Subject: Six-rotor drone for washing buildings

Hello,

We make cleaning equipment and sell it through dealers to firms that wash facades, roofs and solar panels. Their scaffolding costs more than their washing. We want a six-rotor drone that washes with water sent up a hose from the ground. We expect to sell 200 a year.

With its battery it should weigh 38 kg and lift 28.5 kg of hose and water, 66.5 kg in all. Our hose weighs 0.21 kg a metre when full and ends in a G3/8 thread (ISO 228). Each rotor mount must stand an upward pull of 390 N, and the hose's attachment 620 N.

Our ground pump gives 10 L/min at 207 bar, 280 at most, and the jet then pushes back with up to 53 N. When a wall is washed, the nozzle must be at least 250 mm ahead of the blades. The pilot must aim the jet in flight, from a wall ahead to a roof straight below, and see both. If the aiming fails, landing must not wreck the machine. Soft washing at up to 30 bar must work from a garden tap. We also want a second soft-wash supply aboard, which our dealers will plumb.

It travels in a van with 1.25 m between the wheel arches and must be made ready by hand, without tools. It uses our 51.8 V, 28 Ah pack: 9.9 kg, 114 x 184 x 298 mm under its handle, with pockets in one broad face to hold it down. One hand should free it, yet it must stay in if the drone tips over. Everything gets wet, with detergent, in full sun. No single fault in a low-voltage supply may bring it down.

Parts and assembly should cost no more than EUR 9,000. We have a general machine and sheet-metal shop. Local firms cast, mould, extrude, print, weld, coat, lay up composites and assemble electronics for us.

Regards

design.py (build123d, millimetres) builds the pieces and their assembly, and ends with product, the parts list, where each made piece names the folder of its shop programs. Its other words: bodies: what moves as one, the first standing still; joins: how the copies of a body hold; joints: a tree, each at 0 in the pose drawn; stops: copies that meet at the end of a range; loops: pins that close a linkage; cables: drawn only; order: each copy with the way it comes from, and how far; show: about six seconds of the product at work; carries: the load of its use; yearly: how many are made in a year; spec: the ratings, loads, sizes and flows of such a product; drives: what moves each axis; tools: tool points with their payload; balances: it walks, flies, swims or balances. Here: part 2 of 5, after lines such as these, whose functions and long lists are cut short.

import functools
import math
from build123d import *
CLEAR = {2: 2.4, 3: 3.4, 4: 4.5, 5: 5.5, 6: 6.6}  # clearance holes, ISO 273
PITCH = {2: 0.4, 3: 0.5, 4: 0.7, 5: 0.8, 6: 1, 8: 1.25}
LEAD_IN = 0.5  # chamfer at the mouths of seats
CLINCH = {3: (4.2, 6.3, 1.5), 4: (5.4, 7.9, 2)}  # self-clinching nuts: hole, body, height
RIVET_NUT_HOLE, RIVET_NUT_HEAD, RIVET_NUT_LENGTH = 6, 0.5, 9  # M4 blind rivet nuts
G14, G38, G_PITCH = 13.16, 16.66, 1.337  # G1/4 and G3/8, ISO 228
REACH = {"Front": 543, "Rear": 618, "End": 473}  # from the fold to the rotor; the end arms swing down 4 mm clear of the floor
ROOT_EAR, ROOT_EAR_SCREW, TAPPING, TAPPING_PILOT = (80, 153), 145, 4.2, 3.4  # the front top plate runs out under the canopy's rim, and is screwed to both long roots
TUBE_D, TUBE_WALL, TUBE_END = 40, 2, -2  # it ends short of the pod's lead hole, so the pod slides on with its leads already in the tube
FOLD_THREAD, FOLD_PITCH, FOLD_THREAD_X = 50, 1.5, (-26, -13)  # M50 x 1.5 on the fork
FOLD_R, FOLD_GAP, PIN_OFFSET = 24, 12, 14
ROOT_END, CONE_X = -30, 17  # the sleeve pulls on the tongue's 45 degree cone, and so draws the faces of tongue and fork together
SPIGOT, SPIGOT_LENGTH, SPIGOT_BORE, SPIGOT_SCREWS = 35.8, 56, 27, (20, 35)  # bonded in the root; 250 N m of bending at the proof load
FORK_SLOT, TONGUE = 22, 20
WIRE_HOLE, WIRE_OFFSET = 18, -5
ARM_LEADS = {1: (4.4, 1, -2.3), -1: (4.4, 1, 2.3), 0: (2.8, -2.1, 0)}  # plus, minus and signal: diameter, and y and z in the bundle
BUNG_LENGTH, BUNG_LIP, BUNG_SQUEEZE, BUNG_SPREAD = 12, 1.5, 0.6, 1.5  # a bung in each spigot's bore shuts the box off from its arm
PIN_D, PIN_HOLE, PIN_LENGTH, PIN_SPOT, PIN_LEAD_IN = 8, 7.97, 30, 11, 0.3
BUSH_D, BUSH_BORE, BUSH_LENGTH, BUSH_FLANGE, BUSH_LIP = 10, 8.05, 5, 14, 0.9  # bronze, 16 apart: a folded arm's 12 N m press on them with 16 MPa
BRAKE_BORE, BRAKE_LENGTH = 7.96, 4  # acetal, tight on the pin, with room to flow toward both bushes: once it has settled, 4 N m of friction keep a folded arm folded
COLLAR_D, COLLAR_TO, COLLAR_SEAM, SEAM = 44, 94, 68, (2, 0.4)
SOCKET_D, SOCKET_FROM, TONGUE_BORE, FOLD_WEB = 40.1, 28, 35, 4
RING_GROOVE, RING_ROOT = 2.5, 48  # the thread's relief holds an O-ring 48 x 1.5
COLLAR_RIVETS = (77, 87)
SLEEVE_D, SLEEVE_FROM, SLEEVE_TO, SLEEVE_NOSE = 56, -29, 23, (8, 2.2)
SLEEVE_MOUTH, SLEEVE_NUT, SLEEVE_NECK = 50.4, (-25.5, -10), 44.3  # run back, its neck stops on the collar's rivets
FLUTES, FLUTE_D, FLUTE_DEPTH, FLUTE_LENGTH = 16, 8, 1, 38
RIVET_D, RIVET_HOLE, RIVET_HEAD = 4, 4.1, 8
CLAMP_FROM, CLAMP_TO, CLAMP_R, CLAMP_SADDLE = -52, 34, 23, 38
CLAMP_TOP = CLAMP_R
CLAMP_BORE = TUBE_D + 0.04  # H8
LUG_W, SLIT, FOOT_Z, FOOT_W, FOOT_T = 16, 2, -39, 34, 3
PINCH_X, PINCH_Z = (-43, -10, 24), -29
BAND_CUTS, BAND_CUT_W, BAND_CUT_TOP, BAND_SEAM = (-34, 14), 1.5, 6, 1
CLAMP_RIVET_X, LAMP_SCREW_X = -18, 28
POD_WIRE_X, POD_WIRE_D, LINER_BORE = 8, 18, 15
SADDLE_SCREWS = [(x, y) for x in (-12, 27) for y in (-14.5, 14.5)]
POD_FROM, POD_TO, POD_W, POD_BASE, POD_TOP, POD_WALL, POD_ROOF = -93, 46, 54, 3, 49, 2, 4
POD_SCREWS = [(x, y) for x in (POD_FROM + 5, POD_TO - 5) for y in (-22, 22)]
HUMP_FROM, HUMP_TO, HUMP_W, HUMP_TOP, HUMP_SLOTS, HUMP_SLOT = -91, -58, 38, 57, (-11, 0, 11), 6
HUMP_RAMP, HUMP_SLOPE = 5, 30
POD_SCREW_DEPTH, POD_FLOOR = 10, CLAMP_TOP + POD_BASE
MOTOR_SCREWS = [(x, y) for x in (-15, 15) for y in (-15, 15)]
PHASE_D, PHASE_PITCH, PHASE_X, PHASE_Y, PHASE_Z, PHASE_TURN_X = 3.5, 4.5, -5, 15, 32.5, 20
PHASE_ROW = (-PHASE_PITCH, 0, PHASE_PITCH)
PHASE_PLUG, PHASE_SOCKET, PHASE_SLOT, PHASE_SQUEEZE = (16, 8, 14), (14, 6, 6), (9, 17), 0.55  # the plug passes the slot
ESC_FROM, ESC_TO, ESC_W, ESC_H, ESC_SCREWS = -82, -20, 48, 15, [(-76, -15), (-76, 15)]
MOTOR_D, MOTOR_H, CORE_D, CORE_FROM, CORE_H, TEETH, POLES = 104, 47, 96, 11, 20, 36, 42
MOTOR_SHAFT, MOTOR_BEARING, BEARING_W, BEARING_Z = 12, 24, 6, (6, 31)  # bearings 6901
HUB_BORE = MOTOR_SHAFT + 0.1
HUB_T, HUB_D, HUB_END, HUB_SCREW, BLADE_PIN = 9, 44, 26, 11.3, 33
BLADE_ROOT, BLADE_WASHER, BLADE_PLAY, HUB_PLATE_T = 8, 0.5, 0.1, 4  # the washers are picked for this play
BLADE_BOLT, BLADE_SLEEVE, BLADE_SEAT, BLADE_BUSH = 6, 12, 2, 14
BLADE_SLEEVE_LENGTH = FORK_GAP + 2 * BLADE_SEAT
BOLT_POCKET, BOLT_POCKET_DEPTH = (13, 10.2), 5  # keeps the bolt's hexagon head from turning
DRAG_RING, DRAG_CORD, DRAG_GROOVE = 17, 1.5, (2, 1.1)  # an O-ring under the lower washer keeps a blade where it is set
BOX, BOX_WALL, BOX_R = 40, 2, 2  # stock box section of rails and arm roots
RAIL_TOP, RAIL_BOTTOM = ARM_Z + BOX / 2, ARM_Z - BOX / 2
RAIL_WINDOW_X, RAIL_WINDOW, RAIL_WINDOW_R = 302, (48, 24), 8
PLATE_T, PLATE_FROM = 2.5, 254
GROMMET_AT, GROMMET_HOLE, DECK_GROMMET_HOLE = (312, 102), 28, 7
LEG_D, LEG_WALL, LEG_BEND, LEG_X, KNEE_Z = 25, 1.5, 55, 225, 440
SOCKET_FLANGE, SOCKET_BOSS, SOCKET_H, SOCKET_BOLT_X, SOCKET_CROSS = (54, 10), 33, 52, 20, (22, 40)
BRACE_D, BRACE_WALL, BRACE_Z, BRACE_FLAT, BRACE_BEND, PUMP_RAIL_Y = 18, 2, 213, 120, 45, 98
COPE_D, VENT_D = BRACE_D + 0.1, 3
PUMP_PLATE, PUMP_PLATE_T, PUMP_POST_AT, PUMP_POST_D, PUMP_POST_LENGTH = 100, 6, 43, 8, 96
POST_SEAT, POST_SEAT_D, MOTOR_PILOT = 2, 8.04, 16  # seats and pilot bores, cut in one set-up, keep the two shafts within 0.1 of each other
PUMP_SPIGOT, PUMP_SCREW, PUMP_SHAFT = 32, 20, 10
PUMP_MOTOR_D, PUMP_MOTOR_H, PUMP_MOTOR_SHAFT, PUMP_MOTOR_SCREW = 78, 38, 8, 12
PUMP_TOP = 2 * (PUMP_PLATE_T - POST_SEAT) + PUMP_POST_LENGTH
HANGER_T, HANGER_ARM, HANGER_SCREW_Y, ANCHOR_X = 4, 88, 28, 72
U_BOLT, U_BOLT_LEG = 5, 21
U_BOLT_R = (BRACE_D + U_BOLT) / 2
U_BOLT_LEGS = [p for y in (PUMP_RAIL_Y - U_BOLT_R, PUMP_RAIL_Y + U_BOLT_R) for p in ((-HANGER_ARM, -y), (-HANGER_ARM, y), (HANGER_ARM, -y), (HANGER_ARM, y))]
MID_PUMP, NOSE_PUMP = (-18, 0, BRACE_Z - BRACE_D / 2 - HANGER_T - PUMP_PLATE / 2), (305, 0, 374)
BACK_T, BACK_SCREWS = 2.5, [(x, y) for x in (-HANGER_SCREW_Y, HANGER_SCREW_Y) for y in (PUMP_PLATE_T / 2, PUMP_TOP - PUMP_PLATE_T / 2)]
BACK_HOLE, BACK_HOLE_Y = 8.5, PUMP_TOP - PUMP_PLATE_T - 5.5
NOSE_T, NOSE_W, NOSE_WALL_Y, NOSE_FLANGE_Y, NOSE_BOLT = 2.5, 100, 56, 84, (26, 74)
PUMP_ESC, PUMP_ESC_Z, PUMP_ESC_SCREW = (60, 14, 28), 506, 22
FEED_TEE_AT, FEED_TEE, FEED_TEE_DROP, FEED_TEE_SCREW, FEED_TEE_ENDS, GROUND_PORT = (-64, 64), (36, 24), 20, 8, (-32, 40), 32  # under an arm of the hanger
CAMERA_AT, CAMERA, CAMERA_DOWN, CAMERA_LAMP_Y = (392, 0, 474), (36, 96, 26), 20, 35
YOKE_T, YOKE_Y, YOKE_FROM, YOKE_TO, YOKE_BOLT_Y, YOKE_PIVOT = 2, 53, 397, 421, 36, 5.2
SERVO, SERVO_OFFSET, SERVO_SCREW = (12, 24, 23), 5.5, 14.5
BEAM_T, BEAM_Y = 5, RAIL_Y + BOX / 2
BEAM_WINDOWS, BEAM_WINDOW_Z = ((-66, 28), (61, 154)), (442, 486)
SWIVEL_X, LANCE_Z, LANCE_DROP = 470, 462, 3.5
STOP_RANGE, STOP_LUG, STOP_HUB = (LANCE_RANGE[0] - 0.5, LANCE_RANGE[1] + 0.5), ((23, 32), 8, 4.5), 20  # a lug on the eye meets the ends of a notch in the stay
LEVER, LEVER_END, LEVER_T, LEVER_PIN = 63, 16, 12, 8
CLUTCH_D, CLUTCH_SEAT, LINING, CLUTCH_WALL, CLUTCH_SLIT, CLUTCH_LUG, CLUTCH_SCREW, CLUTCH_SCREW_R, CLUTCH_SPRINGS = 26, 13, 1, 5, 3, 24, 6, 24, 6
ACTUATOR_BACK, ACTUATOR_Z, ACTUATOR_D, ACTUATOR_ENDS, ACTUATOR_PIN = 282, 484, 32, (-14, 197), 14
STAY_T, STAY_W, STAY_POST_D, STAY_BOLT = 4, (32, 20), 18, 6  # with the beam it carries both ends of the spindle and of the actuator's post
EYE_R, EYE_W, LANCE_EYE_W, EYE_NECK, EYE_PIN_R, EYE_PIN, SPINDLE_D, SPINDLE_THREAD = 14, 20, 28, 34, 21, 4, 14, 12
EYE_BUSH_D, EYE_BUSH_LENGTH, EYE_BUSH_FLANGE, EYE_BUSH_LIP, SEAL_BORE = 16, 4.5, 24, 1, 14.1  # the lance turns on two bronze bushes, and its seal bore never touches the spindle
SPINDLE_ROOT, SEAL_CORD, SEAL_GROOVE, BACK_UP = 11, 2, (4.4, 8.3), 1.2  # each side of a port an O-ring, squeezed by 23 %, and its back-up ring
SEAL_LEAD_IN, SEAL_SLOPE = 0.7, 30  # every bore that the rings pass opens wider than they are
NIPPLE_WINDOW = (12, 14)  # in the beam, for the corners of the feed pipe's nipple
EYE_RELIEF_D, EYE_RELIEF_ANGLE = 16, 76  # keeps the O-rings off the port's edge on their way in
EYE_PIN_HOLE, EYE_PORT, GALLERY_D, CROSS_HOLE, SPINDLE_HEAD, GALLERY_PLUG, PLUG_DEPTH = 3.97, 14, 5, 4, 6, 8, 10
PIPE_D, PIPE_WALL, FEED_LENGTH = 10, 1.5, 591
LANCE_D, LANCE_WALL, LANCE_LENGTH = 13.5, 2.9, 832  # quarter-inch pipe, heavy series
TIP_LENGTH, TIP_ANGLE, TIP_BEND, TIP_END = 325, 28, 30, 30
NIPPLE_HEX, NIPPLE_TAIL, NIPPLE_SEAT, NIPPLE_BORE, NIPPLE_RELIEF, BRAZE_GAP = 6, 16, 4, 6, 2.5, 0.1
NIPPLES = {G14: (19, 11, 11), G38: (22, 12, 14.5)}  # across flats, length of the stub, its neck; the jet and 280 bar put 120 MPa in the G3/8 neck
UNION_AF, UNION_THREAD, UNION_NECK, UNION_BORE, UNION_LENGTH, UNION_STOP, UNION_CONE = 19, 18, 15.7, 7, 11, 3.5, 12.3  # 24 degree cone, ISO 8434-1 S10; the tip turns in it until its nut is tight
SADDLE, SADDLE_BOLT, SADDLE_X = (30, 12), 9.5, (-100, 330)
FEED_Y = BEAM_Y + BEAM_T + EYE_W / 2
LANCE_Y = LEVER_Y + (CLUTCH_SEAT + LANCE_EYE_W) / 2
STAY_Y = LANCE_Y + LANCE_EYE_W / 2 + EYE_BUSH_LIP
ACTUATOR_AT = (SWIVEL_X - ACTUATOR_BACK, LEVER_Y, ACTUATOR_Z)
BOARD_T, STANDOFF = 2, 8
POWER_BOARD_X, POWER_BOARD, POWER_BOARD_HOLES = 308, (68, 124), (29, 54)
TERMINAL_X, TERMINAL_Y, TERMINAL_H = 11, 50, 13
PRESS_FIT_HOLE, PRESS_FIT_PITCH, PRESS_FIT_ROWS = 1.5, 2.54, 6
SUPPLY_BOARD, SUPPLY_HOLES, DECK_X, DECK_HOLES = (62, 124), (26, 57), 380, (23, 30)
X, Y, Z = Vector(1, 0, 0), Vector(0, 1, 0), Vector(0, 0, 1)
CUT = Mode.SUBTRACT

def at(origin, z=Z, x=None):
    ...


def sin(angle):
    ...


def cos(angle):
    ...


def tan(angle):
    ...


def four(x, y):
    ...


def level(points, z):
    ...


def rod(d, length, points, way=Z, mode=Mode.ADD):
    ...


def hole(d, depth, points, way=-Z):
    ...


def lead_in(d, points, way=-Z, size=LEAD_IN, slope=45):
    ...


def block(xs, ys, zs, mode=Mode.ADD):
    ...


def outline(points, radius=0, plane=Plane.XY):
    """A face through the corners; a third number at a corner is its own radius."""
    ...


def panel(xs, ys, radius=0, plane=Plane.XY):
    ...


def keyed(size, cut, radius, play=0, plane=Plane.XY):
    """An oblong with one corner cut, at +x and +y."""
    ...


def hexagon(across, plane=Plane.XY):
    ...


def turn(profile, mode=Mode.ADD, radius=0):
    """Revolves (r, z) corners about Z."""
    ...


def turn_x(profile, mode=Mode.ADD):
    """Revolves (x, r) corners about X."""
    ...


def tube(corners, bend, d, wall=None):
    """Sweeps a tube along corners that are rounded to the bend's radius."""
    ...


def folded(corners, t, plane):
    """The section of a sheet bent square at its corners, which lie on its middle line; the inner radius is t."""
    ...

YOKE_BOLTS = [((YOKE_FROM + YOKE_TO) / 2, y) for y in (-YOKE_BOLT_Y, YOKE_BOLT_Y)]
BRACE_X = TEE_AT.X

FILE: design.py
def make_pump_rail():
    with BuildPart() as rail:
        rod(BRACE_D, 2 * BRACE_X - 7, [(3.5 - BRACE_X, 0, 0)], X)
        hole(BRACE_D - 2 * BRACE_WALL, 2 * BRACE_X, [(-BRACE_X, 0, 0)], X)
        hole(COPE_D, 2 * BRACE_D, [(x, BRACE_D, 0) for x in (-BRACE_X, BRACE_X)], -Y)  # saddles for the cross tubes
        hole(VENT_D, BRACE_D / 2, [(BRACE_X - 40, 0, 0)])  # vent for welding
    return rail.part


# ---------------------------------------------------------------- fold; x runs out along the arm, the pin stands along z
def knuckle(side):
    """Rounds the corner beyond the pin, so that the halves can swing."""
    with BuildSketch(mode=Mode.PRIVATE) as corner:
        with Locations((0, PIN_OFFSET)):
            Rectangle(FOLD_GAP + 1, FOLD_GAP + 1, align=(Align.MIN if side > 0 else Align.MAX, Align.MIN))
            Circle(FOLD_GAP, mode=CUT)
    return corner.sketch


def fork_profile(groove=True):
    """(x, r) along the fork's outside."""
    back, crest, (start, end) = ROOT_END - SPIGOT_LENGTH, FOLD_THREAD / 2, FOLD_THREAD_X
    relief = [(start - RING_GROOVE, crest), (start - RING_GROOVE, RING_ROOT / 2), (start, RING_ROOT / 2), (start, crest)] if groove else []
    return [(back, FOLD_R - 1), (back + 1, FOLD_R), (ROOT_END, FOLD_R), (ROOT_END, crest), *relief, (end - 1, crest), (end, FOLD_R), (FOLD_GAP, FOLD_R)]


def make_fold_fork():
    back, r, flat = ROOT_END - SPIGOT_LENGTH, SLEEVE_D / 2, SPIGOT / 2
    with BuildPart() as fork:
        turn_x([(back, 0), *fork_profile(), (FOLD_GAP, 0)])
        for side in (-1, 1):
            block((back, ROOT_END), (side * flat, side * r), (-r, r), CUT)
            block((back, ROOT_END), (-r, r), (side * flat, side * r), CUT)
            hole(4, flat, [(ROOT_END - x, 0, 0) for x in SPIGOT_SCREWS], Y * side)
        hole(SPIGOT_BORE, -back - FOLD_GAP - FOLD_WEB, [(back, 0, 0)], X)
        hole(WIRE_HOLE, 2 * FOLD_GAP + FOLD_WEB, [(FOLD_GAP, WIRE_OFFSET, 0)], -X)
        block((-FOLD_GAP, FOLD_GAP), (-r, r), (-FORK_SLOT / 2, FORK_SLOT / 2), CUT)
        extrude(knuckle(1), r, both=True, mode=CUT)
        hole(PIN_HOLE, 2 * r, [(0, PIN_OFFSET, r)])  # reamed for a pressed ISO 2338 pin
        hole(PIN_SPOT, r, [(0, PIN_OFFSET, PIN_LENGTH / 2)], Z)
        lead_in(PIN_HOLE, [(0, PIN_OFFSET, PIN_LENGTH / 2)], size=PIN_LEAD_IN)
    return fork.part


def on_cone(r):
    return CONE_X + FOLD_R - r, r


def tongue_profile(seam=True):
    """(x, r) along the tongue's outside."""
    r = COLLAR_D / 2
    a, b = COLLAR_SEAM - SEAM[0] / 2, COLLAR_SEAM + SEAM[0] / 2
    groove = [(a, r), (a, r - SEAM[1]), (b, r - SEAM[1]), (b, r)] if seam else []
    return [(-FOLD_GAP, FOLD_R), on_cone(FOLD_R), on_cone(r), *groove, (COLLAR_TO - 0.6, r), (COLLAR_TO, r - 0.6)]


TONGUE_INSIDE = [(COLLAR_TO, SOCKET_D / 2 + LEAD_IN), (COLLAR_TO - LEAD_IN, SOCKET_D / 2), (SOCKET_FROM, SOCKET_D / 2), (SOCKET_FROM, TONGUE_BORE / 2), (FOLD_GAP + FOLD_WEB, TONGUE_BORE / 2)]


def make_fold_tongue():
    with BuildPart() as tongue:
        turn_x([(-FOLD_GAP, 0), *tongue_profile(), *TONGUE_INSIDE, (FOLD_GAP + FOLD_WEB, 0)])
        hole(WIRE_HOLE, 2 * FOLD_GAP + FOLD_WEB, [(-FOLD_GAP, WIRE_OFFSET, 0)], X)
        for side in (-1, 1):
            block((-FOLD_GAP, FOLD_GAP), (-FOLD_R, FOLD_R), (side * TONGUE / 2, side * FOLD_R), CUT)
        extrude(knuckle(-1), TONGUE, both=True, mode=CUT)
        hole(BUSH_D, TONGUE, [(0, PIN_OFFSET, TONGUE / 2)])
        for side in (-1, 1):
            lead_in(BUSH_D, [(0, PIN_OFFSET, side * TONGUE / 2)], Z * -side, PIN_LEAD_IN)
        hole(RIVET_HOLE, COLLAR_D, [(x, COLLAR_D / 2, 0) for x in COLLAR_RIVETS], -Y)
    return tongue.part


def pressed_bush(d, length, flange, lip):
    """(r, z) of a flanged bush's outside, 0.03 tight in its seat; the flange bears on z = 0."""
    r = d / 2 + 0.015
    return [(r - 0.3, -length), (r, 0.4 - length), (r, 0), (flange / 2, 0), (flange / 2, lip)]


BUSH_OUTSIDE = pressed_bush(BUSH_D, BUSH_LENGTH, BUSH_FLANGE, BUSH_LIP)
BRAKE_OUTSIDE = [(BUSH_D / 2 - 0.26, -BRAKE_LENGTH), (BUSH_D / 2 + 0.04, 0.4 - BRAKE_LENGTH), (BUSH_D / 2 + 0.04, 0)]


def make_fold_bush():
    with BuildPart() as bush:
        turn([(BUSH_BORE / 2, -BUSH_LENGTH), *BUSH_OUTSIDE, (BUSH_BORE / 2, BUSH_LIP)])
    return bush.part


def make_fold_brake():
    with BuildPart() as brake:
        turn([(BRAKE_BORE / 2, -BRAKE_LENGTH), *BRAKE_OUTSIDE, (BRAKE_BORE / 2, 0)])
    return brake.part


SLEEVE_OUTSIDE = [(SLEEVE_FROM, SLEEVE_D / 2 - 0.5), (SLEEVE_FROM + 0.5, SLEEVE_D / 2), (SLEEVE_TO - SLEEVE_NOSE[0], SLEEVE_D / 2), (SLEEVE_TO, SLEEVE_D / 2 - SLEEVE_NOSE[1])]
FLUTE_R = SLEEVE_D / 2 - FLUTE_DEPTH + FLUTE_D / 2


def sleeve_inside(thread=True):
    mouth, crest, minor, (start, end) = SLEEVE_MOUTH / 2, FOLD_THREAD / 2, (FOLD_THREAD - FOLD_PITCH) / 2, SLEEVE_NUT
    nut = [(start, crest), (end, crest), (end, minor)] if thread else [(start + 0.5, minor)]
    return [(SLEEVE_FROM, mouth + 0.4), (SLEEVE_FROM + 0.7, mouth), (start - 0.3, mouth), *nut, on_cone(minor), on_cone(SLEEVE_NECK / 2), (SLEEVE_TO, SLEEVE_NECK / 2)]


def make_lock_sleeve():
    """A union nut: it screws onto the fork until its cone draws the tongue home."""
    with BuildPart() as sleeve:
        turn_x(SLEEVE_OUTSIDE + sleeve_inside()[::-1])
        hole(FLUTE_D, FLUTE_LENGTH, [(SLEEVE_FROM, FLUTE_R * cos(360 * k / FLUTES), FLUTE_R * sin(360 * k / FLUTES)) for k in range(FLUTES)], X)
    return sleeve.part


# ---------------------------------------------------------------- motor pod
def clamp_section(bore=CLAMP_BORE):
    with BuildSketch(Plane.YZ.offset(CLAMP_FROM), mode=Mode.PRIVATE) as section:
        Circle(CLAMP_R)
        add(panel((-CLAMP_SADDLE / 2, CLAMP_SADDLE / 2), (0, CLAMP_TOP), 1))
        add(panel((-LUG_W / 2, LUG_W / 2), (FOOT_Z, 0)))
        add(panel((-FOOT_W / 2, FOOT_W / 2), (FOOT_Z, FOOT_Z + FOOT_T), 1))
        Circle(bore / 2, mode=CUT)
    return section.sketch


def make_motor_clamp():
    with BuildPart() as clamp:
        extrude(clamp_section(), CLAMP_TO - CLAMP_FROM)
        lead_in(CLAMP_BORE, [(CLAMP_FROM, 0, 0)], X)
        block((CLAMP_FROM, CLAMP_TO), (-SLIT / 2, SLIT / 2), (FOOT_Z, 0), CUT)
        for x in BAND_CUTS:
            block((x - BAND_CUT_W / 2, x + BAND_CUT_W / 2), (-CLAMP_R, CLAMP_R), (FOOT_Z, -BAND_CUT_TOP), CUT)
        for side in (-1, 1):  # the outer cut runs on up both flanks as a seam
            block((BAND_CUTS[1] - BAND_CUT_W / 2, BAND_CUTS[1] + BAND_CUT_W / 2), (side * (CLAMP_R - BAND_SEAM), side * CLAMP_R), (-CLAMP_R, CLAMP_R), CUT)
        hole(CLEAR[4], LUG_W / 2, [(x, 0, PINCH_Z) for x in PINCH_X], Y)
        hole(4, LUG_W / 2, [(x, 0, PINCH_Z) for x in PINCH_X], -Y)
        hole(RIVET_HOLE, 2 * CLAMP_R, [(CLAMP_RIVET_X, CLAMP_R, 0)], -Y)
        hole(CLEAR[3], 2 * CLAMP_R, [(LAMP_SCREW_X, CLAMP_R, 0)], -Y)
        hole(4, CLAMP_TOP - 10, level(SADDLE_SCREWS, CLAMP_TOP))
        hole(POD_WIRE_D, CLAMP_TOP - 10, [(POD_WIRE_X, 0, CLAMP_TOP)])
    return clamp.part


def pod_plan(inset, radius, z):
    return panel((POD_FROM + inset, POD_TO - inset), (inset - POD_W / 2, POD_W / 2 - inset), radius, Plane.XY.offset(z))


def make_pod_base():
    top = POD_FLOOR
    with BuildPart() as base:
        extrude(pod_plan(0, 4, CLAMP_TOP), POD_BASE)
        hole(CLEAR[4], POD_BASE, level(SADDLE_SCREWS + POD_SCREWS, top))
        hole(CLEAR[3], POD_BASE, level(ESC_SCREWS, top))
        hole(POD_WIRE_D, POD_BASE, [(POD_WIRE_X, 0, top)])
    return base.part


def pod_room():
    """The room for the speed controller, between four screw bosses."""
    boss = 9.5
    x0, x1, y = POD_FROM + POD_WALL, POD_TO - POD_WALL, POD_W / 2 - POD_WALL
    half = [(x0, POD_W / 2 - boss, 4.5), (POD_FROM + boss, POD_W / 2 - boss, 2), (POD_FROM + boss, y, 4.5), (POD_TO - boss, y, 4.5), (POD_TO - boss, POD_W / 2 - boss, 2), (x1, POD_W / 2 - boss, 4.5)]
    return outline([(a, -b, r) for a, b, r in half] + half[::-1], 0, Plane.XY.offset(POD_FLOOR))


def pod_hump():
    return panel((HUMP_FROM, HUMP_TO), (-HUMP_W / 2, HUMP_W / 2), 3, Plane.XY.offset(POD_TOP))


def phase_slot(more=0, z=POD_TOP):  # for the motor's leads
    w, d = (size / 2 + more for size in PHASE_SLOT)
    return panel((PHASE_X - w, PHASE_X + w), (-PHASE_Y - d, -PHASE_Y + d), 2.2 + more, Plane.XY.offset(z))


def make_pod_housing():
    with BuildPart() as housing:
        extrude(pod_plan(0, 4, POD_FLOOR), POD_TOP - POD_FLOOR)
        extrude(pod_room(), POD_TOP - POD_ROOF - POD_FLOOR, mode=CUT)
        extrude(pod_hump(), HUMP_TOP - POD_TOP)
        extrude(outline([(HUMP_TO, HUMP_TOP - HUMP_RAMP), (HUMP_TO, HUMP_TOP), (HUMP_TO - HUMP_RAMP / tan(HUMP_SLOPE), HUMP_TOP)], 0, Plane.XZ), HUMP_W / 2, both=True, mode=CUT)
        for slot in HUMP_SLOTS:  # cooling fins over the speed controller
            block((HUMP_FROM, HUMP_TO), (slot - HUMP_SLOT / 2, slot + HUMP_SLOT / 2), (POD_TOP + 2, HUMP_TOP), CUT)
        hole(4, POD_TOP - POD_FLOOR, level(POD_SCREWS, POD_FLOOR), Z)  # the screws' ends show in the roof's corners
        hole(CLEAR[4], POD_TOP - POD_FLOOR - POD_SCREW_DEPTH, level(POD_SCREWS, POD_FLOOR), Z)
        hole(CLEAR[4], POD_ROOF, level(MOTOR_SCREWS, POD_TOP))
        extrude(phase_slot(), -POD_ROOF, mode=CUT)
    return housing.part


def hub_plan(middle):
    """Two blade seats and a round middle."""
    with BuildSketch(mode=Mode.PRIVATE) as plan:
        SlotCenterToCenter(2 * BLADE_PIN, HUB_END)
        if middle > HUB_END:
            Circle(middle / 2)
            fillet(plan.vertices().filter_by(lambda v: 1 < abs(v.X) < BLADE_PIN - 1 and abs(abs(v.Y) - HUB_END / 2) < 0.01), 9)
    return plan.sketch


BLADE_PINS = [(BLADE_PIN, 0), (-BLADE_PIN, 0)]


def sleeve_seats(top):
    hole(CLEAR[BLADE_BOLT], top, level(BLADE_PINS, top))
    hole(BLADE_SLEEVE, BLADE_SEAT, level(BLADE_PINS, top))


def bolt_pockets():
    w, d = BOLT_POCKET
    return [panel((x - w / 2, x + w / 2), (-d / 2, d / 2), 2.5) for x, _ in BLADE_PINS]


def make_prop_hub():
    with BuildPart() as hub:
        extrude(hub_plan(HUB_D), HUB_T)
        hole(CLEAR[4], HUB_T, level(four(HUB_SCREW, HUB_SCREW), HUB_T))
        hole(HUB_BORE, HUB_T, [(0, 0, HUB_T)])  # pilots on the motor's shaft
        lead_in(HUB_BORE, [(0, 0, 0)], Z)
        sleeve_seats(HUB_T)
        extrude(bolt_pockets(), BOLT_POCKET_DEPTH, mode=CUT)
        with BuildSketch(Plane.XY.offset(HUB_T)), Locations(*BLADE_PINS):
            Circle((DRAG_RING + DRAG_CORD + DRAG_GROOVE[0]) / 2)
            Circle((DRAG_RING + DRAG_CORD - DRAG_GROOVE[0]) / 2, mode=CUT)
        extrude(amount=-DRAG_GROOVE[1], mode=CUT)
    return hub.part


def make_hub_plate():
    """It is fitted with its seats down."""
    with BuildPart() as plate:
        extrude(hub_plan(HUB_END), HUB_PLATE_T)
        sleeve_seats(HUB_PLATE_T)
        extrude(panel((-16, 16), (-5, 5), 4.5), HUB_PLATE_T, mode=CUT)
    return plate.part


def blade_sleeve_outside():
    r, length = BLADE_SLEEVE / 2 - 0.02, BLADE_SLEEVE_LENGTH
    return [(r - 0.3, length), (r, length - 0.3), (r, 0.3), (r - 0.3, 0)]


def make_blade_sleeve():
    with BuildPart() as sleeve:
        turn([(CLEAR[BLADE_BOLT] / 2, BLADE_SLEEVE_LENGTH), *blade_sleeve_outside(), (CLEAR[BLADE_BOLT] / 2, 0)])
    return sleeve.part


# ---------------------------------------------------------------- pump cages
def pump_plate(pilot, clear, screw):
    """The posts' seats are on its top."""
    half, t = PUMP_PLATE / 2, PUMP_PLATE_T
    corners = level(four(PUMP_POST_AT, PUMP_POST_AT), t)
    with BuildPart() as plate:
        extrude(panel((-half, half), (-half, half), 5), t)
        hole(CLEAR[4], t, corners)
        hole(POST_SEAT_D, POST_SEAT, corners)
        lead_in(POST_SEAT_D, corners, size=PIN_LEAD_IN)
        hole(pilot, t, [(0, 0, t)])
        lead_in(pilot, [(0, 0, t)])
        hole(clear, t, level(four(screw, screw), t))
        hole(3, 12, [(x, half, t / 2) for x in (-HANGER_SCREW_Y, HANGER_SCREW_Y)], -Y)
    return plate.part


def make_pump_plate():
    return pump_plate(PUMP_SPIGOT, CLEAR[5], PUMP_SCREW)


def make_pump_motor_plate():
    return pump_plate(MOTOR_PILOT, CLEAR[4], PUMP_MOTOR_SCREW)


def make_pump_post():
    with BuildPart() as post:
        rod(PUMP_POST_D, PUMP_POST_LENGTH, [(0, 0, 0)])
        hole(4, 15, [(0, 0, 0)], Z)
        hole(4, 15, [(0, 0, PUMP_POST_LENGTH)])
    return post.part


FEED_TEE_SCREWS = [(FEED_TEE_AT[0] + side * FEED_TEE_SCREW, FEED_TEE_AT[1]) for side in (-1, 1)]


def make_pump_hanger():
    """Lies on the mid pump's cage, with four arms that U-bolts draw up to the pump rails."""
    x, y, arm, tip = PUMP_TOP / 2, PUMP_PLATE / 2, HANGER_ARM, PUMP_RAIL_Y + U_BOLT_R + 8
    half = [(-x, 20, 10), (-arm - 10, y + 17, 6), (-arm - 10, tip, 4), (-arm + 10, tip, 4), (-x + 10, y, 12), (x - 10, y, 12), (arm - 10, tip, 4), (arm + 10, tip, 4), (arm + 10, y + 17, 6), (ANCHOR_X + 14, 14, 10)]
    with BuildPart() as hanger:
        extrude(outline([(a, -b, r) for a, b, r in half] + half[::-1]), HANGER_T)
        hole(CLEAR[3], HANGER_T, level(four(x - PUMP_PLATE_T / 2, HANGER_SCREW_Y), HANGER_T))
        hole(CLEAR[U_BOLT], HANGER_T, level(U_BOLT_LEGS, HANGER_T))
        hole(CLEAR[6], HANGER_T, [(ANCHOR_X, 0, HANGER_T)])
        hole(CLEAR[4], HANGER_T, level(FEED_TEE_SCREWS, HANGER_T))
    return hanger.part


def make_cage_back():
    """Closes the back of the nose pump's cage; y runs up the cage."""
    with BuildPart() as back:
        extrude(panel((-PUMP_PLATE / 2 + 5, PUMP_PLATE / 2 - 5), (-2, PUMP_TOP + 2), 3), BACK_T)
        hole(CLEAR[3], BACK_T, level(BACK_SCREWS, BACK_T))
        hole(BACK_HOLE, BACK_T, [(0, BACK_HOLE_Y, BACK_T)])  # for the motor's lead
    return back.part


def make_nose_bracket():
    """A hat that hangs the nose pump under the front box; its web lies on z = 0."""
    t = NOSE_T
    top = RAIL_BOTTOM - PLATE_T - NOSE_PUMP[2] - PUMP_TOP
    half = [(NOSE_WALL_Y + t / 2, t / 2), (NOSE_WALL_Y + t / 2, top - t / 2), (NOSE_FLANGE_Y, top - t / 2)]
    with BuildPart() as bracket:
        extrude(folded([(-y, z) for y, z in half[::-1]] + half, t, Plane.YZ), NOSE_W / 2, both=True)
        hole(48, t, [(0, 0, t)])
        hole(CLEAR[4], t, level(four(PUMP_POST_AT, PUMP_POST_AT), t) + level(four(*NOSE_BOLT), top))
        hole(CLEAR[3], 2 * (NOSE_WALL_Y + t), [(x, NOSE_WALL_Y + t, PUMP_ESC_Z - NOSE_PUMP[2] - PUMP_TOP) for x in (-PUMP_ESC_SCREW, PUMP_ESC_SCREW)], -Y)
    return bracket.part


def make_camera_yoke():
    t, top = YOKE_T, RAIL_BOTTOM - PLATE_T
    x, _, z = CAMERA_AT
    low, y = z - 15, YOKE_Y + t / 2
    cheek = [(YOKE_FROM, top + 1, 0), (YOKE_FROM, top - 12, 3), (x - 13, z + 32, 6), (x - 13, low, 6), (x + 13, low, 6), (YOKE_TO, top - 26, 10), (YOKE_TO, top + 1, 0)]
    with BuildPart() as yoke:
        extrude(folded([(-y, low), (-y, top - t / 2), (y, top - t / 2), (y, low)], t, Plane.YZ.offset(x - 20)), YOKE_TO - x + 20)
        extrude(outline(cheek, 0, Plane.XZ), YOKE_Y + t, both=True, mode=Mode.INTERSECT)
        hole(CLEAR[4], t, level(YOKE_BOLTS, top))
        hole(YOKE_PIVOT, t, [(x, -YOKE_Y, z)], -Y)
        w, h = SERVO[0] / 2 + 0.3, SERVO[2] / 2 + 0.3
        block((x - w, x + w), (YOKE_Y, YOKE_Y + t), (z + SERVO_OFFSET - h, z + SERVO_OFFSET + h), CUT)
        hole(2, t, [(x, YOKE_Y, z + SERVO_OFFSET + s * SERVO_SCREW) for s in (-1, 1)], Y)
    return yoke.part


# ---------------------------------------------------------------- lance
def make_lance_beam():
    """Stands on edge; in its own plane x runs forward and y is the height."""
    low, top = 446, RAIL_BOTTOM - 12
    (x0, _), (_, x1) = BEAM_WINDOWS
    edge = [(-LEG_X - 15, top), (-LEG_X - 15, 482), (-150, 482), (-120, low), (x0 - 6, low, 2), (x0 - 6, BEAM_WINDOW_Z[0] - 11), (x1 + 6, BEAM_WINDOW_Z[0] - 11), (x1 + 6, low, 2),
            (SWIVEL_X - 40, low, 10), (SWIVEL_X - 14, LANCE_Z - 30), (SWIVEL_X + 20, LANCE_Z - 30), (SWIVEL_X + 20, LANCE_Z + 20, 10),
            (LEG_X + 60, 500, 20), (LEG_X + 15, top), (LEG_X - 15, top), (LEG_X - 40, 500, 10), (-LEG_X + 40, 500, 10), (-LEG_X + 15, top)]
    with BuildPart() as beam:
        extrude(outline(edge, 5), BEAM_T)
        for xs in BEAM_WINDOWS:
            extrude(panel(xs, BEAM_WINDOW_Z, 4), BEAM_T, mode=CUT)
        (w, h), port = NIPPLE_WINDOW, SWIVEL_X - EYE_NECK
        extrude(panel((port - w, port), (LANCE_Z - h / 2, LANCE_Z + h / 2), 2), BEAM_T, mode=CUT)
        hole(STAY_BOLT + 0.1, BEAM_T, [(ACTUATOR_AT[0], ACTUATOR_AT[2], BEAM_T)])
        hole(CLEAR[5], BEAM_T, [(x, RAIL_BOTTOM - z, BEAM_T) for x in (-LEG_X, LEG_X) for z in SOCKET_CROSS])
        hole(SPINDLE_D, BEAM_T, [(SWIVEL_X, LANCE_Z, BEAM_T)])
        hole(EYE_PIN + 0.1, BEAM_T, [(SWIVEL_X, LANCE_Z - EYE_PIN_R, BEAM_T)])
        hole(4, BEAM_T, [(x, LANCE_Z + s * SADDLE_BOLT, BEAM_T) for x in SADDLE_X for s in (-1, 1)])
    return beam.part


STAY_SPAN = Vector(ACTUATOR_AT[0] - SWIVEL_X, 0, ACTUATOR_AT[2] - LANCE_Z)

def stay_notch():
    """What the eye's lug sweeps from stop to stop."""
    (_, reach), width, _ = STOP_LUG
    up, down = (X.get_angle(STAY_SPAN) + LANCE_DROP + angle for angle in STOP_RANGE)
    corners = [(up, STOP_HUB / 2, -width / 2), (up, 2 * reach, -width / 2), (down, 2 * reach, width / 2), (down, STOP_HUB / 2, width / 2)]
    return outline([(r * cos(a) - aside * sin(a), r * sin(a) + aside * cos(a)) for a, r, aside in corners])


def make_lance_stay():
    """From the spindle at its origin to the actuator's post; the spindle comes in from the top."""
    length, (wide, narrow) = STAY_SPAN.length, STAY_W
    with BuildPart() as stay:
        with BuildSketch():
            Circle(STOP_LUG[0][1])
            add(stay_notch(), mode=CUT)
            Circle(STOP_HUB)
            add(outline([(0, -wide / 2, 0), (length + narrow / 2, -narrow / 2), (length + narrow / 2, narrow / 2), (0, wide / 2, 0)], narrow / 2 - 1))
        extrude(amount=STAY_T)
        hole(SPINDLE_D, STAY_T, [(0, 0, STAY_T)])
        lead_in(SPINDLE_D, [(0, 0, STAY_T)], -Z, SEAL_LEAD_IN, SEAL_SLOPE)
        hole(STAY_BOLT + 0.1, STAY_T, [(length, 0, STAY_T)])
    return stay.part


STAY_POST = STAY_Y - BEAM_Y - BEAM_T
POST_SHOULDER = ACTUATOR_AT[1] - ACTUATOR_D / 2 - 0.2 - BEAM_Y - BEAM_T
POST_SPACER = math.floor(STAY_POST - POST_SHOULDER - ACTUATOR_D - 0.4)
POST_PROFILE = [(ACTUATOR_PIN / 2 - 0.55, STAY_POST), (ACTUATOR_PIN / 2 - 0.05, STAY_POST - 0.5), (ACTUATOR_PIN / 2 - 0.05, POST_SHOULDER), (STAY_POST_D / 2, POST_SHOULDER), (STAY_POST_D / 2, 0)]


def make_actuator_post():
    with BuildPart() as post:
        turn([(0, STAY_POST), *POST_PROFILE, (0, 0)])
        hole(STAY_BOLT + 0.1, STAY_POST, [(0, 0, STAY_POST)])
    return post.part


def make_pipe_saddle():
    """Half of a clamp for the feed pipe, whose axis is z."""
    with BuildPart() as saddle:
        extrude(panel((-SADDLE[0] / 2, SADDLE[0] / 2), (0.3, EYE_W / 2), 1), SADDLE[1] / 2, both=True)
        hole(PIPE_D, SADDLE[1], [(0, 0, SADDLE[1] / 2)])
        hole(CLEAR[4], EYE_W, [(x, 0, 0) for x in (-SADDLE_BOLT, SADDLE_BOLT)], Y)
    return saddle.part


def swivel_port(width, bore, port):
    """What makes a banjo of an eye: it turns about z, and its port looks along +x."""
    hole(bore, 2 * width, [(0, 0, width)])
    half = (EYE_RELIEF_D - bore) / 2 * tan(EYE_RELIEF_ANGLE)
    turn([(0, -half), (bore / 2, -half), (EYE_RELIEF_D / 2, 0), (bore / 2, half), (0, half)], CUT)
    hole(port, EYE_PORT, [(EYE_NECK, 0, 0)], -X)
    hole(GALLERY_D, EYE_NECK, [(EYE_NECK, 0, 0)], -X)


def feed_eye_plan():
    """A hub, a square neck along +x, and an ear for the clocking pin."""
    with BuildSketch(mode=Mode.PRIVATE) as plan:
        Circle(EYE_R)
        add(panel((0, EYE_NECK), (-EYE_W / 2, EYE_W / 2)))
        with Locations((0, EYE_PIN_R / 2)):
            SlotCenterToCenter(EYE_PIN_R, 10, rotation=90)
        fillet(plan.vertices().filter_by(lambda v: abs(math.hypot(v.X, v.Y) - EYE_R) < 0.01), 4.5)
    return plan.sketch


def make_feed_eye():
    with BuildPart() as eye:
        extrude(feed_eye_plan(), EYE_W / 2, both=True)
        swivel_port(EYE_W, SPINDLE_D, G14)
        for side in (-1, 1):
            lead_in(SPINDLE_D, [(0, 0, side * EYE_W / 2)], Z * -side, SEAL_LEAD_IN, SEAL_SLOPE)
        hole(EYE_PIN_HOLE, EYE_W, [(0, EYE_PIN_R, EYE_W / 2)])
    return eye.part


EYE_ENDS = {1: LANCE_EYE_W / 2 + CLUTCH_SEAT, -1: -LANCE_EYE_W / 2}


def lance_eye_plan():
    with BuildSketch(mode=Mode.PRIVATE) as plan:
        Circle(EYE_R)
        add(panel((0, EYE_NECK), (-EYE_R, EYE_R)))
    return plan.sketch


def stop_lug():
    xs, width, _ = STOP_LUG
    return panel(xs, (-width / 2, width / 2), 1, Plane.XY.offset(EYE_ENDS[-1]))


def make_lance_eye():
    """The lever's seat lies toward +z, the stop lug toward -z."""
    with BuildPart() as eye:
        extrude(lance_eye_plan(), LANCE_EYE_W / 2, both=True)
        rod(CLUTCH_D, CLUTCH_SEAT, [(0, 0, LANCE_EYE_W / 2)])
        extrude(stop_lug(), -STOP_LUG[2])
        swivel_port(LANCE_EYE_W, SEAL_BORE, G38)
        for side, z in EYE_ENDS.items():
            hole(EYE_BUSH_D, EYE_BUSH_LENGTH, [(0, 0, z)], Z * -side)
            lead_in(EYE_BUSH_D, [(0, 0, z)], Z * -side, PIN_LEAD_IN)
            lead_in(SEAL_BORE, [(0, 0, z - side * EYE_BUSH_LENGTH)], Z * -side, PIN_LEAD_IN, SEAL_SLOPE)
    return eye.part


EYE_BUSH_OUTSIDE = pressed_bush(EYE_BUSH_D, EYE_BUSH_LENGTH, EYE_BUSH_FLANGE, EYE_BUSH_LIP)


def make_swivel_bush():
    with BuildPart() as bush:
        turn([(SPINDLE_D / 2, -EYE_BUSH_LENGTH), *EYE_BUSH_OUTSIDE, (SPINDLE_D / 2, EYE_BUSH_LIP)])
        lead_in(SPINDLE_D, [(0, 0, EYE_BUSH_LIP)], -Z, SEAL_LEAD_IN, SEAL_SLOPE)
        lead_in(SPINDLE_D, [(0, 0, -EYE_BUSH_LENGTH)], Z, PIN_LEAD_IN, SEAL_SLOPE)
    return bush.part


CLUTCH_BORE, CLUTCH_END = CLUTCH_D + 2 * LINING, CLUTCH_SCREW_R + 7


def lever_plan():
    """A collar, an arm along +x, and the lugs for the pinch screw behind."""
    r = CLUTCH_BORE / 2 + CLUTCH_WALL
    with BuildSketch(mode=Mode.PRIVATE) as plan:
        Circle(r)
        SlotCenterPoint((LEVER / 2, 0), (LEVER, 0), LEVER_END)
        add(panel((-CLUTCH_END, 0), (-CLUTCH_LUG / 2, CLUTCH_LUG / 2), 0.5))
        fillet(plan.vertices().filter_by(lambda v: abs(math.hypot(v.X, v.Y) - r) < 0.01), 4.5)
    return plan.sketch


def make_lance_lever():
    half = LEVER_T / 2
    with BuildPart() as lever:
        extrude(lever_plan(), half, both=True)
        hole(CLUTCH_BORE, LEVER_T, [(0, 0, half)])
        hole(LEVER_PIN + 0.05, LEVER_T, [(LEVER, 0, half)])
        hole(CLEAR[CLUTCH_SCREW], CLUTCH_LUG, [(-CLUTCH_SCREW_R, CLUTCH_LUG / 2, 0)], -Y)
        block((-CLUTCH_END, 0), (-CLUTCH_SLIT / 2, CLUTCH_SLIT / 2), (-half, half), CUT)
    return lever.part


SPINDLE_GRIP = STAY_Y + STAY_T - BEAM_Y
SPINDLE_PORTS = (LANCE_Y - STAY_Y - STAY_T, FEED_Y - STAY_Y - STAY_T)
SPINDLE_END = -SPINDLE_GRIP - 19
SPINDLE_GROOVES = [(port + a, port + b) for port in SPINDLE_PORTS for a, b in (SEAL_GROOVE[::-1], (2.5, -2.5), [-z for z in SEAL_GROOVE])]
GALLERY_END = SPINDLE_PORTS[1] - 3


def spindle_profile(grooves=SPINDLE_GROOVES):
    """(r, z) from the head to the tip."""
    r, root, crest = SPINDLE_D / 2 - 0.03, SPINDLE_ROOT / 2, SPINDLE_THREAD / 2
    cuts = [p for a, b in grooves for p in ((r, a), (root, a), (root, b), (r, b))]
    return [(r, 0), *cuts, (r, 2 - SPINDLE_GRIP), (crest, 1 - SPINDLE_GRIP), (crest, SPINDLE_END + 1.2), (crest - 1.2, SPINDLE_END)]


def make_swivel_spindle():
    """Its head bears on z = 0; a gallery joins the grooves under the two eyes."""
    with BuildPart() as spindle:
        turn([(0, 0), *spindle_profile(), (0, SPINDLE_END)])
        extrude(hexagon(UNION_AF), SPINDLE_HEAD)
        hole(GALLERY_D, SPINDLE_HEAD - GALLERY_END, [(0, 0, SPINDLE_HEAD)])
        hole(GALLERY_PLUG, PLUG_DEPTH, [(0, 0, SPINDLE_HEAD)])  # for the plug and its bonded seal
        hole(GALLERY_PLUG - PITCH[GALLERY_PLUG], PLUG_DEPTH + 2, [(0, 0, SPINDLE_HEAD)])
        hole(CROSS_HOLE, SPINDLE_D, [(SPINDLE_D / 2, 0, z) for z in SPINDLE_PORTS], -X)
    return spindle.part


def stub(thread, length, end):
    """(r, z) of a male thread's crest, from its tip."""
    lead = math.copysign(1, length)
    return [(thread / 2 - 1, length), (thread / 2, length - lead), (thread / 2, end)]


def nipple_nose(pipe):
    r = pipe / 2 + 2
    return [(r - 0.5, NIPPLE_TAIL), (r, NIPPLE_TAIL - 0.5), (r, NIPPLE_HEX)]


def nipple(pipe, thread):
    """A pipe thread below z = 0, a brazing socket for the pipe above."""
    across, length, neck = NIPPLES[thread]
    with BuildPart() as fitting:
        extrude(hexagon(across), NIPPLE_HEX)
        turn([(0, -length), *stub(thread, -length, -NIPPLE_RELIEF), (neck / 2, -NIPPLE_RELIEF), (neck / 2, NIPPLE_HEX), *nipple_nose(pipe)[::-1], (0, NIPPLE_TAIL)])
        hole(pipe + BRAZE_GAP, NIPPLE_TAIL - NIPPLE_SEAT, [(0, 0, NIPPLE_TAIL)])
        hole(NIPPLE_BORE, length + NIPPLE_SEAT, [(0, 0, NIPPLE_SEAT)])
    return fitting.part


def make_pipe_nipple():
    return nipple(PIPE_D, G14)


def make_lance_nipple():
    return nipple(LANCE_D, G38)


TIP_SEAT = (PIPE_D + BRAZE_GAP) / 2
UNION_INSIDE = [(UNION_CONE / 2, -UNION_LENGTH), (TIP_SEAT, (UNION_CONE / 2 - TIP_SEAT) / tan(12) - UNION_LENGTH), (TIP_SEAT, -UNION_STOP)]


def make_lance_union():
    """A brazing socket for the lance tube above z = 0, the cone and thread for the tip below."""
    neck = UNION_NECK / 2
    with BuildPart() as union:
        extrude(hexagon(UNION_AF), NIPPLE_HEX)
        turn([(0, -UNION_LENGTH), *stub(UNION_THREAD, -UNION_LENGTH, -NIPPLE_RELIEF), (neck, -NIPPLE_RELIEF), (neck, NIPPLE_HEX), *nipple_nose(LANCE_D)[::-1], (0, NIPPLE_TAIL)])
        hole(LANCE_D + BRAZE_GAP, NIPPLE_TAIL - NIPPLE_SEAT, [(0, 0, NIPPLE_TAIL)])
        turn([(0, -UNION_LENGTH), *UNION_INSIDE, (0, -UNION_STOP)], CUT)
        hole(UNION_BORE, UNION_LENGTH + NIPPLE_SEAT, [(0, 0, NIPPLE_SEAT)])
    return union.part


def straight_pipe(d, wall, length):
    with BuildPart() as pipe:
        rod(d, length, [(0, 0, 0)], X)
        hole(d - 2 * wall, length, [(0, 0, 0)], X)
    return pipe.part


def make_feed_pipe():
    return straight_pipe(PIPE_D, PIPE_WALL, FEED_LENGTH)


def make_lance_tube():
    return straight_pipe(LANCE_D, LANCE_WALL, LANCE_LENGTH)


TIP_WAY = Vector(cos(TIP_ANGLE), 0, -sin(TIP_ANGLE))
TIP_PATH = [Vector(), X * TIP_LENGTH, X * TIP_LENGTH + TIP_WAY * TIP_END]


def make_lance_tip():
    with BuildPart() as tip:
        tube(TIP_PATH, TIP_BEND, PIPE_D, PIPE_WALL)
    return tip.part


# ---------------------------------------------------------------- boards
def bare_board(size, holes):
    with BuildPart() as board:
        extrude(panel((-size[0] / 2, size[0] / 2), (-size[1] / 2, size[1] / 2), 3), BOARD_T)
        hole(3.2, BOARD_T, level(four(*holes), BOARD_T))
    return board.part


def make_distribution_board():
    with BuildPart() as board:
        add(bare_board(POWER_BOARD, POWER_BOARD_HOLES))
        with Locations(*level(four(TERMINAL_X, TERMINAL_Y), BOARD_T)), GridLocations(PRESS_FIT_PITCH, PRESS_FIT_PITCH, PRESS_FIT_ROWS, PRESS_FIT_ROWS):
            Hole(PRESS_FIT_HOLE / 2)
    return board.part


def make_supply_board():
    return bare_board(SUPPLY_BOARD, SUPPLY_HOLES)


# ---------------------------------------------------------------- standard parts
HEADS = {"ISO7380": {3: (5.7, 1.65, 2), 4: (7.6, 2.2, 2.5), 5: (9.5, 2.75, 3), 6: (10.5, 3.3, 4), 8: (14, 4.4, 5)}, "ISO4762": {2: (3.8, 2, 1.5), 4: (7, 4, 3), 6: (10, 6, 5)}}  # across, high, key
NUTS = {4: (7, 3.2, 5), 5: (8, 4.7, 6.2), 6: (10, 5.2, 7), 12: (18, 10.8, 14.4)}  # ISO 10511: across flats, hexagon, overall
BOX_FLANGE = 11.8  # of the M5 screws and nuts, which bridge the dowels' holes


@functools.cache
def make_screw(standard, d, length):
    across, high, key = HEADS[standard][d]
    head = [(across / 2, 0.15 * high), (0.45 * across, 0.4 * high), (0.21 * across, high)] if standard == "ISO7380" else [(across / 2, 0.9 * high), (0.45 * across, high)]
    with BuildPart() as screw:
        turn([(0, -length), (0.38 * d, -length), (d / 2, 0.12 * d - length), (d / 2, 0), (across / 2, 0), *head, (0, high)])
        extrude(hexagon(key, Plane.XY.offset(high)), -0.55 * high, mode=CUT)
    return screw.part


def make_flanged_screw(d, length):
    """ISO 7380-2."""
    with BuildPart() as screw:
        add(make_screw("ISO7380", d, length))
        rod(BOX_FLANGE, 1, [(0, 0, 0)])
    return screw.part


def make_blade_bolt():
    """ISO 4017 M6 x 25."""
    r = BLADE_BOLT / 2
    with BuildPart() as bolt:
        extrude(hexagon(10), 4)
        turn([(0, -25), (r - 0.6, -25), (r, -24.4), (r, 0), (0, 0)])
    return bolt.part


def make_tapping_screw():
    r = TAPPING / 2
    with BuildPart() as screw:
        turn([(0, -9.5), (0.4, -9.5), (r, -6.1), (r, 0), (4, 0), (4, 2), (2.6, 3.5), (0, 3.5)])
        for w, d in ((2, 0.5), (0.5, 2)):
            block((-w, w), (-d, d), (1.5, 3.5), CUT)
    return screw.part


@functools.cache
def make_set_screw(d, length):
    with BuildPart() as screw:
        turn([(0, -length), (0.38 * d, -length), (d / 2, 0.12 * d - length), (d / 2, 0), (0, 0)])
        extrude(hexagon(d / 2), -d / 2, mode=CUT)
    return screw.part


@functools.cache
def make_lock_nut(d):
    across, high, overall = NUTS[d]
    with BuildPart() as nut:
        extrude(hexagon(across), high)
        turn([(0, high), (0.47 * across, high), (0.4 * across, overall), (0, overall)])
        hole(d, overall, [(0, 0, overall)])
    return nut.part


def make_flanged_nut(d):
    """ISO 7043."""
    with BuildPart() as nut:
        add(make_lock_nut(d))
        turn([(d / 2, 0), (BOX_FLANGE / 2, 0), (BOX_FLANGE / 2, 1), (d / 2, 2)])
    return nut.part


def make_disc_springs():
    """Four nested pairs in series, 6.8 high when free; as fitted they press with 1200 N."""
    t, inner_r, outer_r = 1.4, 3.1, 6.25
    rise = CLUTCH_SPRINGS / 4 - t + 0.04
    with BuildPart() as stack:
        for k in range(4):
            z = k * (CLUTCH_SPRINGS - t - rise) / 3
            outer, inner = (z, z + rise) if k % 2 == 0 else (z + rise, z)
            turn([(inner_r, inner), (outer_r, outer), (outer_r, outer + t), (inner_r, inner + t)])
    return stack.part


def make_lining():
    half = LEVER_T / 2
    with BuildPart() as lining:
        add(ring(CLUTCH_BORE - 0.04, CLUTCH_D - 0.02, LEVER_T, -half))
        block((-CLUTCH_END, 0), (-CLUTCH_SLIT / 2, CLUTCH_SLIT / 2), (-half, half), CUT)
    return lining.part


def ring(outside, bore, length, start=0):
    with BuildPart() as part:
        rod(outside, length, [(0, 0, start)])
        if bore:
            hole(bore, length, [(0, 0, start)], Z)
    return part.part


def make_clinch_nut(d):
    shank, body, high = CLINCH[d]
    with BuildPart() as nut:
        turn([(d / 2, -0.9), (shank / 2, -0.9), (shank / 2, 0), (body / 2, 0), (body / 2, high), (d / 2, high)])
    return nut.part


def make_rivet_nut(d, shank, length):
    """As set in a box section's wall, whose face is z = 0."""
    r, t = shank / 2, BOX_WALL
    with BuildPart() as nut:
        turn([(d / 2, RIVET_NUT_HEAD), (r + 1, RIVET_NUT_HEAD), (r + 1, 0), (r, 0), (r, -t), (r + 0.8, -t), (r + 0.8, -t - 1.4), (r - 0.1, -t - 1.8), (r - 0.1, -length), (d / 2, -length)])
    return nut.part


def make_o_ring(bore, cord):
    with BuildPart() as seal:
        Torus((bore + cord) / 2, cord / 2)
    return seal.part


def make_rivet(grip):
    """A blind rivet as set; its head lies on z = 0."""
    with BuildPart() as rivet:
        turn([(1, 1.3), (2.4, 1.1), (RIVET_HEAD / 2, 0.3), (RIVET_HEAD / 2, 0), (RIVET_D / 2, 0), (RIVET_D / 2, -grip), (2.7, -grip), (2.7, -grip - 1.6), (1.8, -grip - 2.6), (1, -grip - 2.6)])
    return rivet.part


def make_shoulder_screw(d, shoulder, thread, length, head):
    with BuildPart() as screw:
        turn([(0, -shoulder - length), (thread / 2 - 0.5, -shoulder - length), (thread / 2, 0.5 - shoulder - length), (thread / 2, -shoulder), (d / 2, -shoulder), (d / 2, 0), (head / 2, 0), (head / 2, 2), (head / 2 - 1.5, 3.5), (0, 3.5)])
        extrude(hexagon(d / 2, Plane.XY.offset(3.5)), -2.5, mode=CUT)
    return screw.part


def make_grommet(bore, neck, flange, wall, below=1.5):
    """Its groove runs from z = 0 to the wall's thickness."""
    with BuildPart() as grommet:
        turn([(bore / 2, -below), (flange / 2, -below), (flange / 2, 0), (neck / 2, 0), (neck / 2, wall), (flange / 2, wall), (flange / 2, wall + 1.5), (bore / 2, wall + 1.5)])
    return grommet.part


def make_sealing_grommet(leads):
    """It grips each lead in a hole of the lead's own size."""
    with BuildPart() as grommet:
        add(make_grommet(0, GROMMET_HOLE, GROMMET_HOLE + 5, PLATE_T))
        for x, y, d in leads:
            hole(d, PLATE_T + 3, [(x, y, -1.5)], Z)
    return grommet.part


def make_pod_liner():
    length, r = POD_FLOOR - TUBE_D / 2, POD_WIRE_D / 2 + 0.1
    with BuildPart() as liner:
        turn([(LINER_BORE / 2, -length, 0.6), (r, -length), (r, 0), (r + 2, 0), (r + 2, 1.5), (LINER_BORE / 2, 1.5, 1)])
    return liner.part


def make_phase_seal():
    """Slit to go round the leads, and pushed up into the roof's slot, which squeezes it by 11 %; it ends below the motor's foot."""
    under, lip, height = POD_TOP - POD_ROOF, 1.5, POD_ROOF - 1
    with BuildPart() as seal:
        extrude(phase_slot(PHASE_SQUEEZE, under), height)
        extrude(phase_slot(1.2, under), -lip)
        hole(PHASE_D, height + lip, [(PHASE_X, y - PHASE_Y, under + height) for y in PHASE_ROW])
    return seal.part


def make_root_bung():
    """Slit to go round the leads; its lip lies on the spigot's end at x = 0."""
    r = (SPIGOT_BORE + BUNG_SQUEEZE) / 2
    with BuildPart() as bung:
        turn_x([(-BUNG_LIP, 0), (-BUNG_LIP, r + 2), (0, r + 2), (0, r), (BUNG_LENGTH - 2, r), (BUNG_LENGTH, r - 1), (BUNG_LENGTH, 0)])
        for d, y, z in ARM_LEADS.values():
            hole(d, BUNG_LENGTH + BUNG_LIP, [(-BUNG_LIP, BUNG_SPREAD * y, BUNG_SPREAD * z)], X)
    return bung.part


def make_window_grommet():
    """Its groove runs from z = 0 to the rail's wall thickness."""
    (w, h), lip = RAIL_WINDOW, 1.5
    oblong = lambda more, z: panel((-w / 2 - more, w / 2 + more), (-h / 2 - more, h / 2 + more), RAIL_WINDOW_R + more, Plane.XY.offset(z))
    with BuildPart() as grommet:
        extrude(oblong(0, 0), BOX_WALL)
        for z in (-lip, BOX_WALL):
            extrude(oblong(2.5, z), lip)
        extrude(oblong(-2, -lip), BOX_WALL + 2 * lip, mode=CUT)
    return grommet.part


def make_standoff(round_body=False, length=STANDOFF):
    with BuildPart() as standoff:
        if round_body:
            rod(8, length, [(0, 0, 0)])
        else:
            extrude(hexagon(5.5), length)
        rod(3, 4, [(0, 0, 0)], -Z)
        hole(3, 6, [(0, 0, length)])
    return standoff.part


def make_eye_bolt():
    """DIN 580 M6; the ring hangs below z = 0."""
    with BuildPart() as eye:
        rod(17, 5, [(0, 0, 0)], -Z)
        rod(6, 13, [(0, 0, 0)])
        with Locations(at((0, 0, -15), X)):
            Torus(11, 3)
    return eye.part


# ---------------------------------------------------------------- bought: arms and drives
def make_arm_tube(kind):
    """Starts at the bottom of the tongue's socket."""
    rotor = REACH[kind] - SOCKET_FROM
    across = Z if kind == "End" else Y
    with BuildPart() as arm:
        rod(TUBE_D, rotor + TUBE_END, [(0, 0, 0)], X)
        hole(TUBE_D - 2 * TUBE_WALL, rotor + TUBE_END, [(0, 0, 0)], X)
        hole(RIVET_HOLE, TUBE_D, [X * (x - SOCKET_FROM) + across * (TUBE_D / 2) for x in COLLAR_RIVETS], -across)
        hole(RIVET_HOLE, TUBE_D, [(rotor + CLAMP_RIVET_X, TUBE_D / 2, 0)], -Y)
    return arm.part


def stator_core(d, count, z, height):
    """A ring of hammer-headed teeth."""
    r, shoe = d / 2, math.pi * d / count / 2 - 0.9
    with BuildSketch(Plane.XY.offset(z), mode=Mode.PRIVATE) as lamination:
        with PolarLocations(0, count):
            add(outline([(0.66 * r, -1.4), (r - 1.8, -1.4), (r - 1.2, -shoe), (r - 0.2, -shoe), (r - 0.2, shoe), (r - 1.2, shoe), (r - 1.8, 1.4), (0.66 * r, 1.4)]))
        Circle(0.7 * r)
        Circle(0.62 * r, mode=CUT)
    extrude(lamination.sketch, height)


def make_motor_stator():
    top = BEARING_Z[1] + BEARING_W
    with BuildPart() as stator:
        stator_core(CORE_D, TEETH, CORE_FROM, CORE_H)
        turn([(MOTOR_BEARING / 2, 0), (31, 0), (31, 3), (26, 4), (26, 8), (15, 9), (15, 19), (31, 19), (31, 23), (15, 23), (15, top), (MOTOR_BEARING / 2, top),
              (MOTOR_BEARING / 2, BEARING_Z[1]), (10.5, BEARING_Z[1]), (10.5, BEARING_Z[0] + BEARING_W), (MOTOR_BEARING / 2, BEARING_Z[0] + BEARING_W)])
        hole(4, 7.5, level(MOTOR_SCREWS, 0), Z)
    return stator.part


def make_motor_winding():
    r0, r1 = 0.35 * CORE_D + 0.2, CORE_D / 2 - 2
    slope = tan(180 / TEETH)
    with BuildPart() as winding:
        with BuildSketch(Plane.XY.offset(CORE_FROM - 4)):
            with PolarLocations(0, TEETH):
                add(outline([(r0, 0.2 - r0 * slope), (r1, 0.3 - r1 * slope), (r1, r1 * slope - 0.3), (r0, r0 * slope - 0.2)]))
        extrude(amount=CORE_H + 8)
        turn([(r0 + 1, CORE_FROM - 3), (r0 + 4, CORE_FROM - 3), (r0 + 4, CORE_FROM - 1), (r0 + 1, CORE_FROM - 1)])
        with PolarLocations(0, TEETH):
            block((r0 - 1, r1 + 1), (-1.4, 1.4), (CORE_FROM, CORE_FROM + CORE_H), CUT)
    return winding.part


def make_motor_bearing():
    return ring(MOTOR_BEARING, MOTOR_SHAFT + 0.04, BEARING_W)


def make_motor_bell():
    r, shaft, top = MOTOR_D / 2, MOTOR_SHAFT / 2, BEARING_Z[1] + BEARING_W
    with BuildPart() as bell:
        turn([(0, 3), (8, 3), (8, BEARING_Z[0] - 0.05), (shaft, BEARING_Z[0] - 0.05), (shaft, top + 0.05), (8, top + 0.05), (8, top + 1), (22, top + 1), (24, MOTOR_H - 3), (r - 1.6, MOTOR_H - 6), (r - 1.6, 4),
              (r - 0.5, 4), (r, 4.5), (r, MOTOR_H - 5), (r - 1, MOTOR_H - 4), (24, MOTOR_H), (shaft, MOTOR_H), (shaft, MOTOR_H + 4), (0, MOTOR_H + 4)])
        with PolarLocations(0, POLES):  # magnets
            block((CORE_D / 2 + 0.5, r - 1.2), (-2.8, 2.8), (CORE_FROM, CORE_FROM + CORE_H))
        with PolarLocations(0, 12):  # cooling slots under the rim
            block((r - 4, r + 1), (-10, 10), (MOTOR_H - 10, MOTOR_H - 6.5), CUT)
        hole(4, 7.5, level(four(HUB_SCREW, HUB_SCREW), MOTOR_H))
    return bell.part


PHASE_PORT = Plane(origin=(ESC_TO, PHASE_Y, PHASE_Z), x_dir=Y, z_dir=X)


def make_speed_controller():
    floor, reach = POD_FLOOR, PHASE_SOCKET[2]
    with BuildPart() as esc:
        extrude(panel((ESC_FROM, ESC_TO), (-ESC_W / 2, ESC_W / 2), 2, Plane.XY.offset(floor)), ESC_H)
        block((ESC_FROM + 2, HUMP_TO), (-16, 16), (floor + ESC_H, POD_TOP - POD_ROOF))  # its heat spreader lies against the finned roof
        hole(3, 7, level(ESC_SCREWS, floor), Z)
        extrude(keyed(PHASE_SOCKET, 1.5, 0.5, 0, PHASE_PORT), reach)
        hole(PHASE_D, reach, [(ESC_TO + reach, PHASE_Y + y, PHASE_Z) for y in PHASE_ROW], -X)
    return esc.part


def make_phase_plug():
    """Its mouth is at z = 0, its leads leave at the top."""
    (w, d, length), reach = PHASE_PLUG, PHASE_SOCKET[2]
    with BuildPart() as plug:
        extrude(panel((-w / 2, w / 2), (-d / 2, d / 2), 1.5), length)
        extrude(keyed(PHASE_SOCKET, 1.5, 0.5, 0.1), reach, mode=CUT)
        rod(PHASE_D, reach - 1, [(x, 0, reach) for x in PHASE_ROW], -Z)
    return plug.part
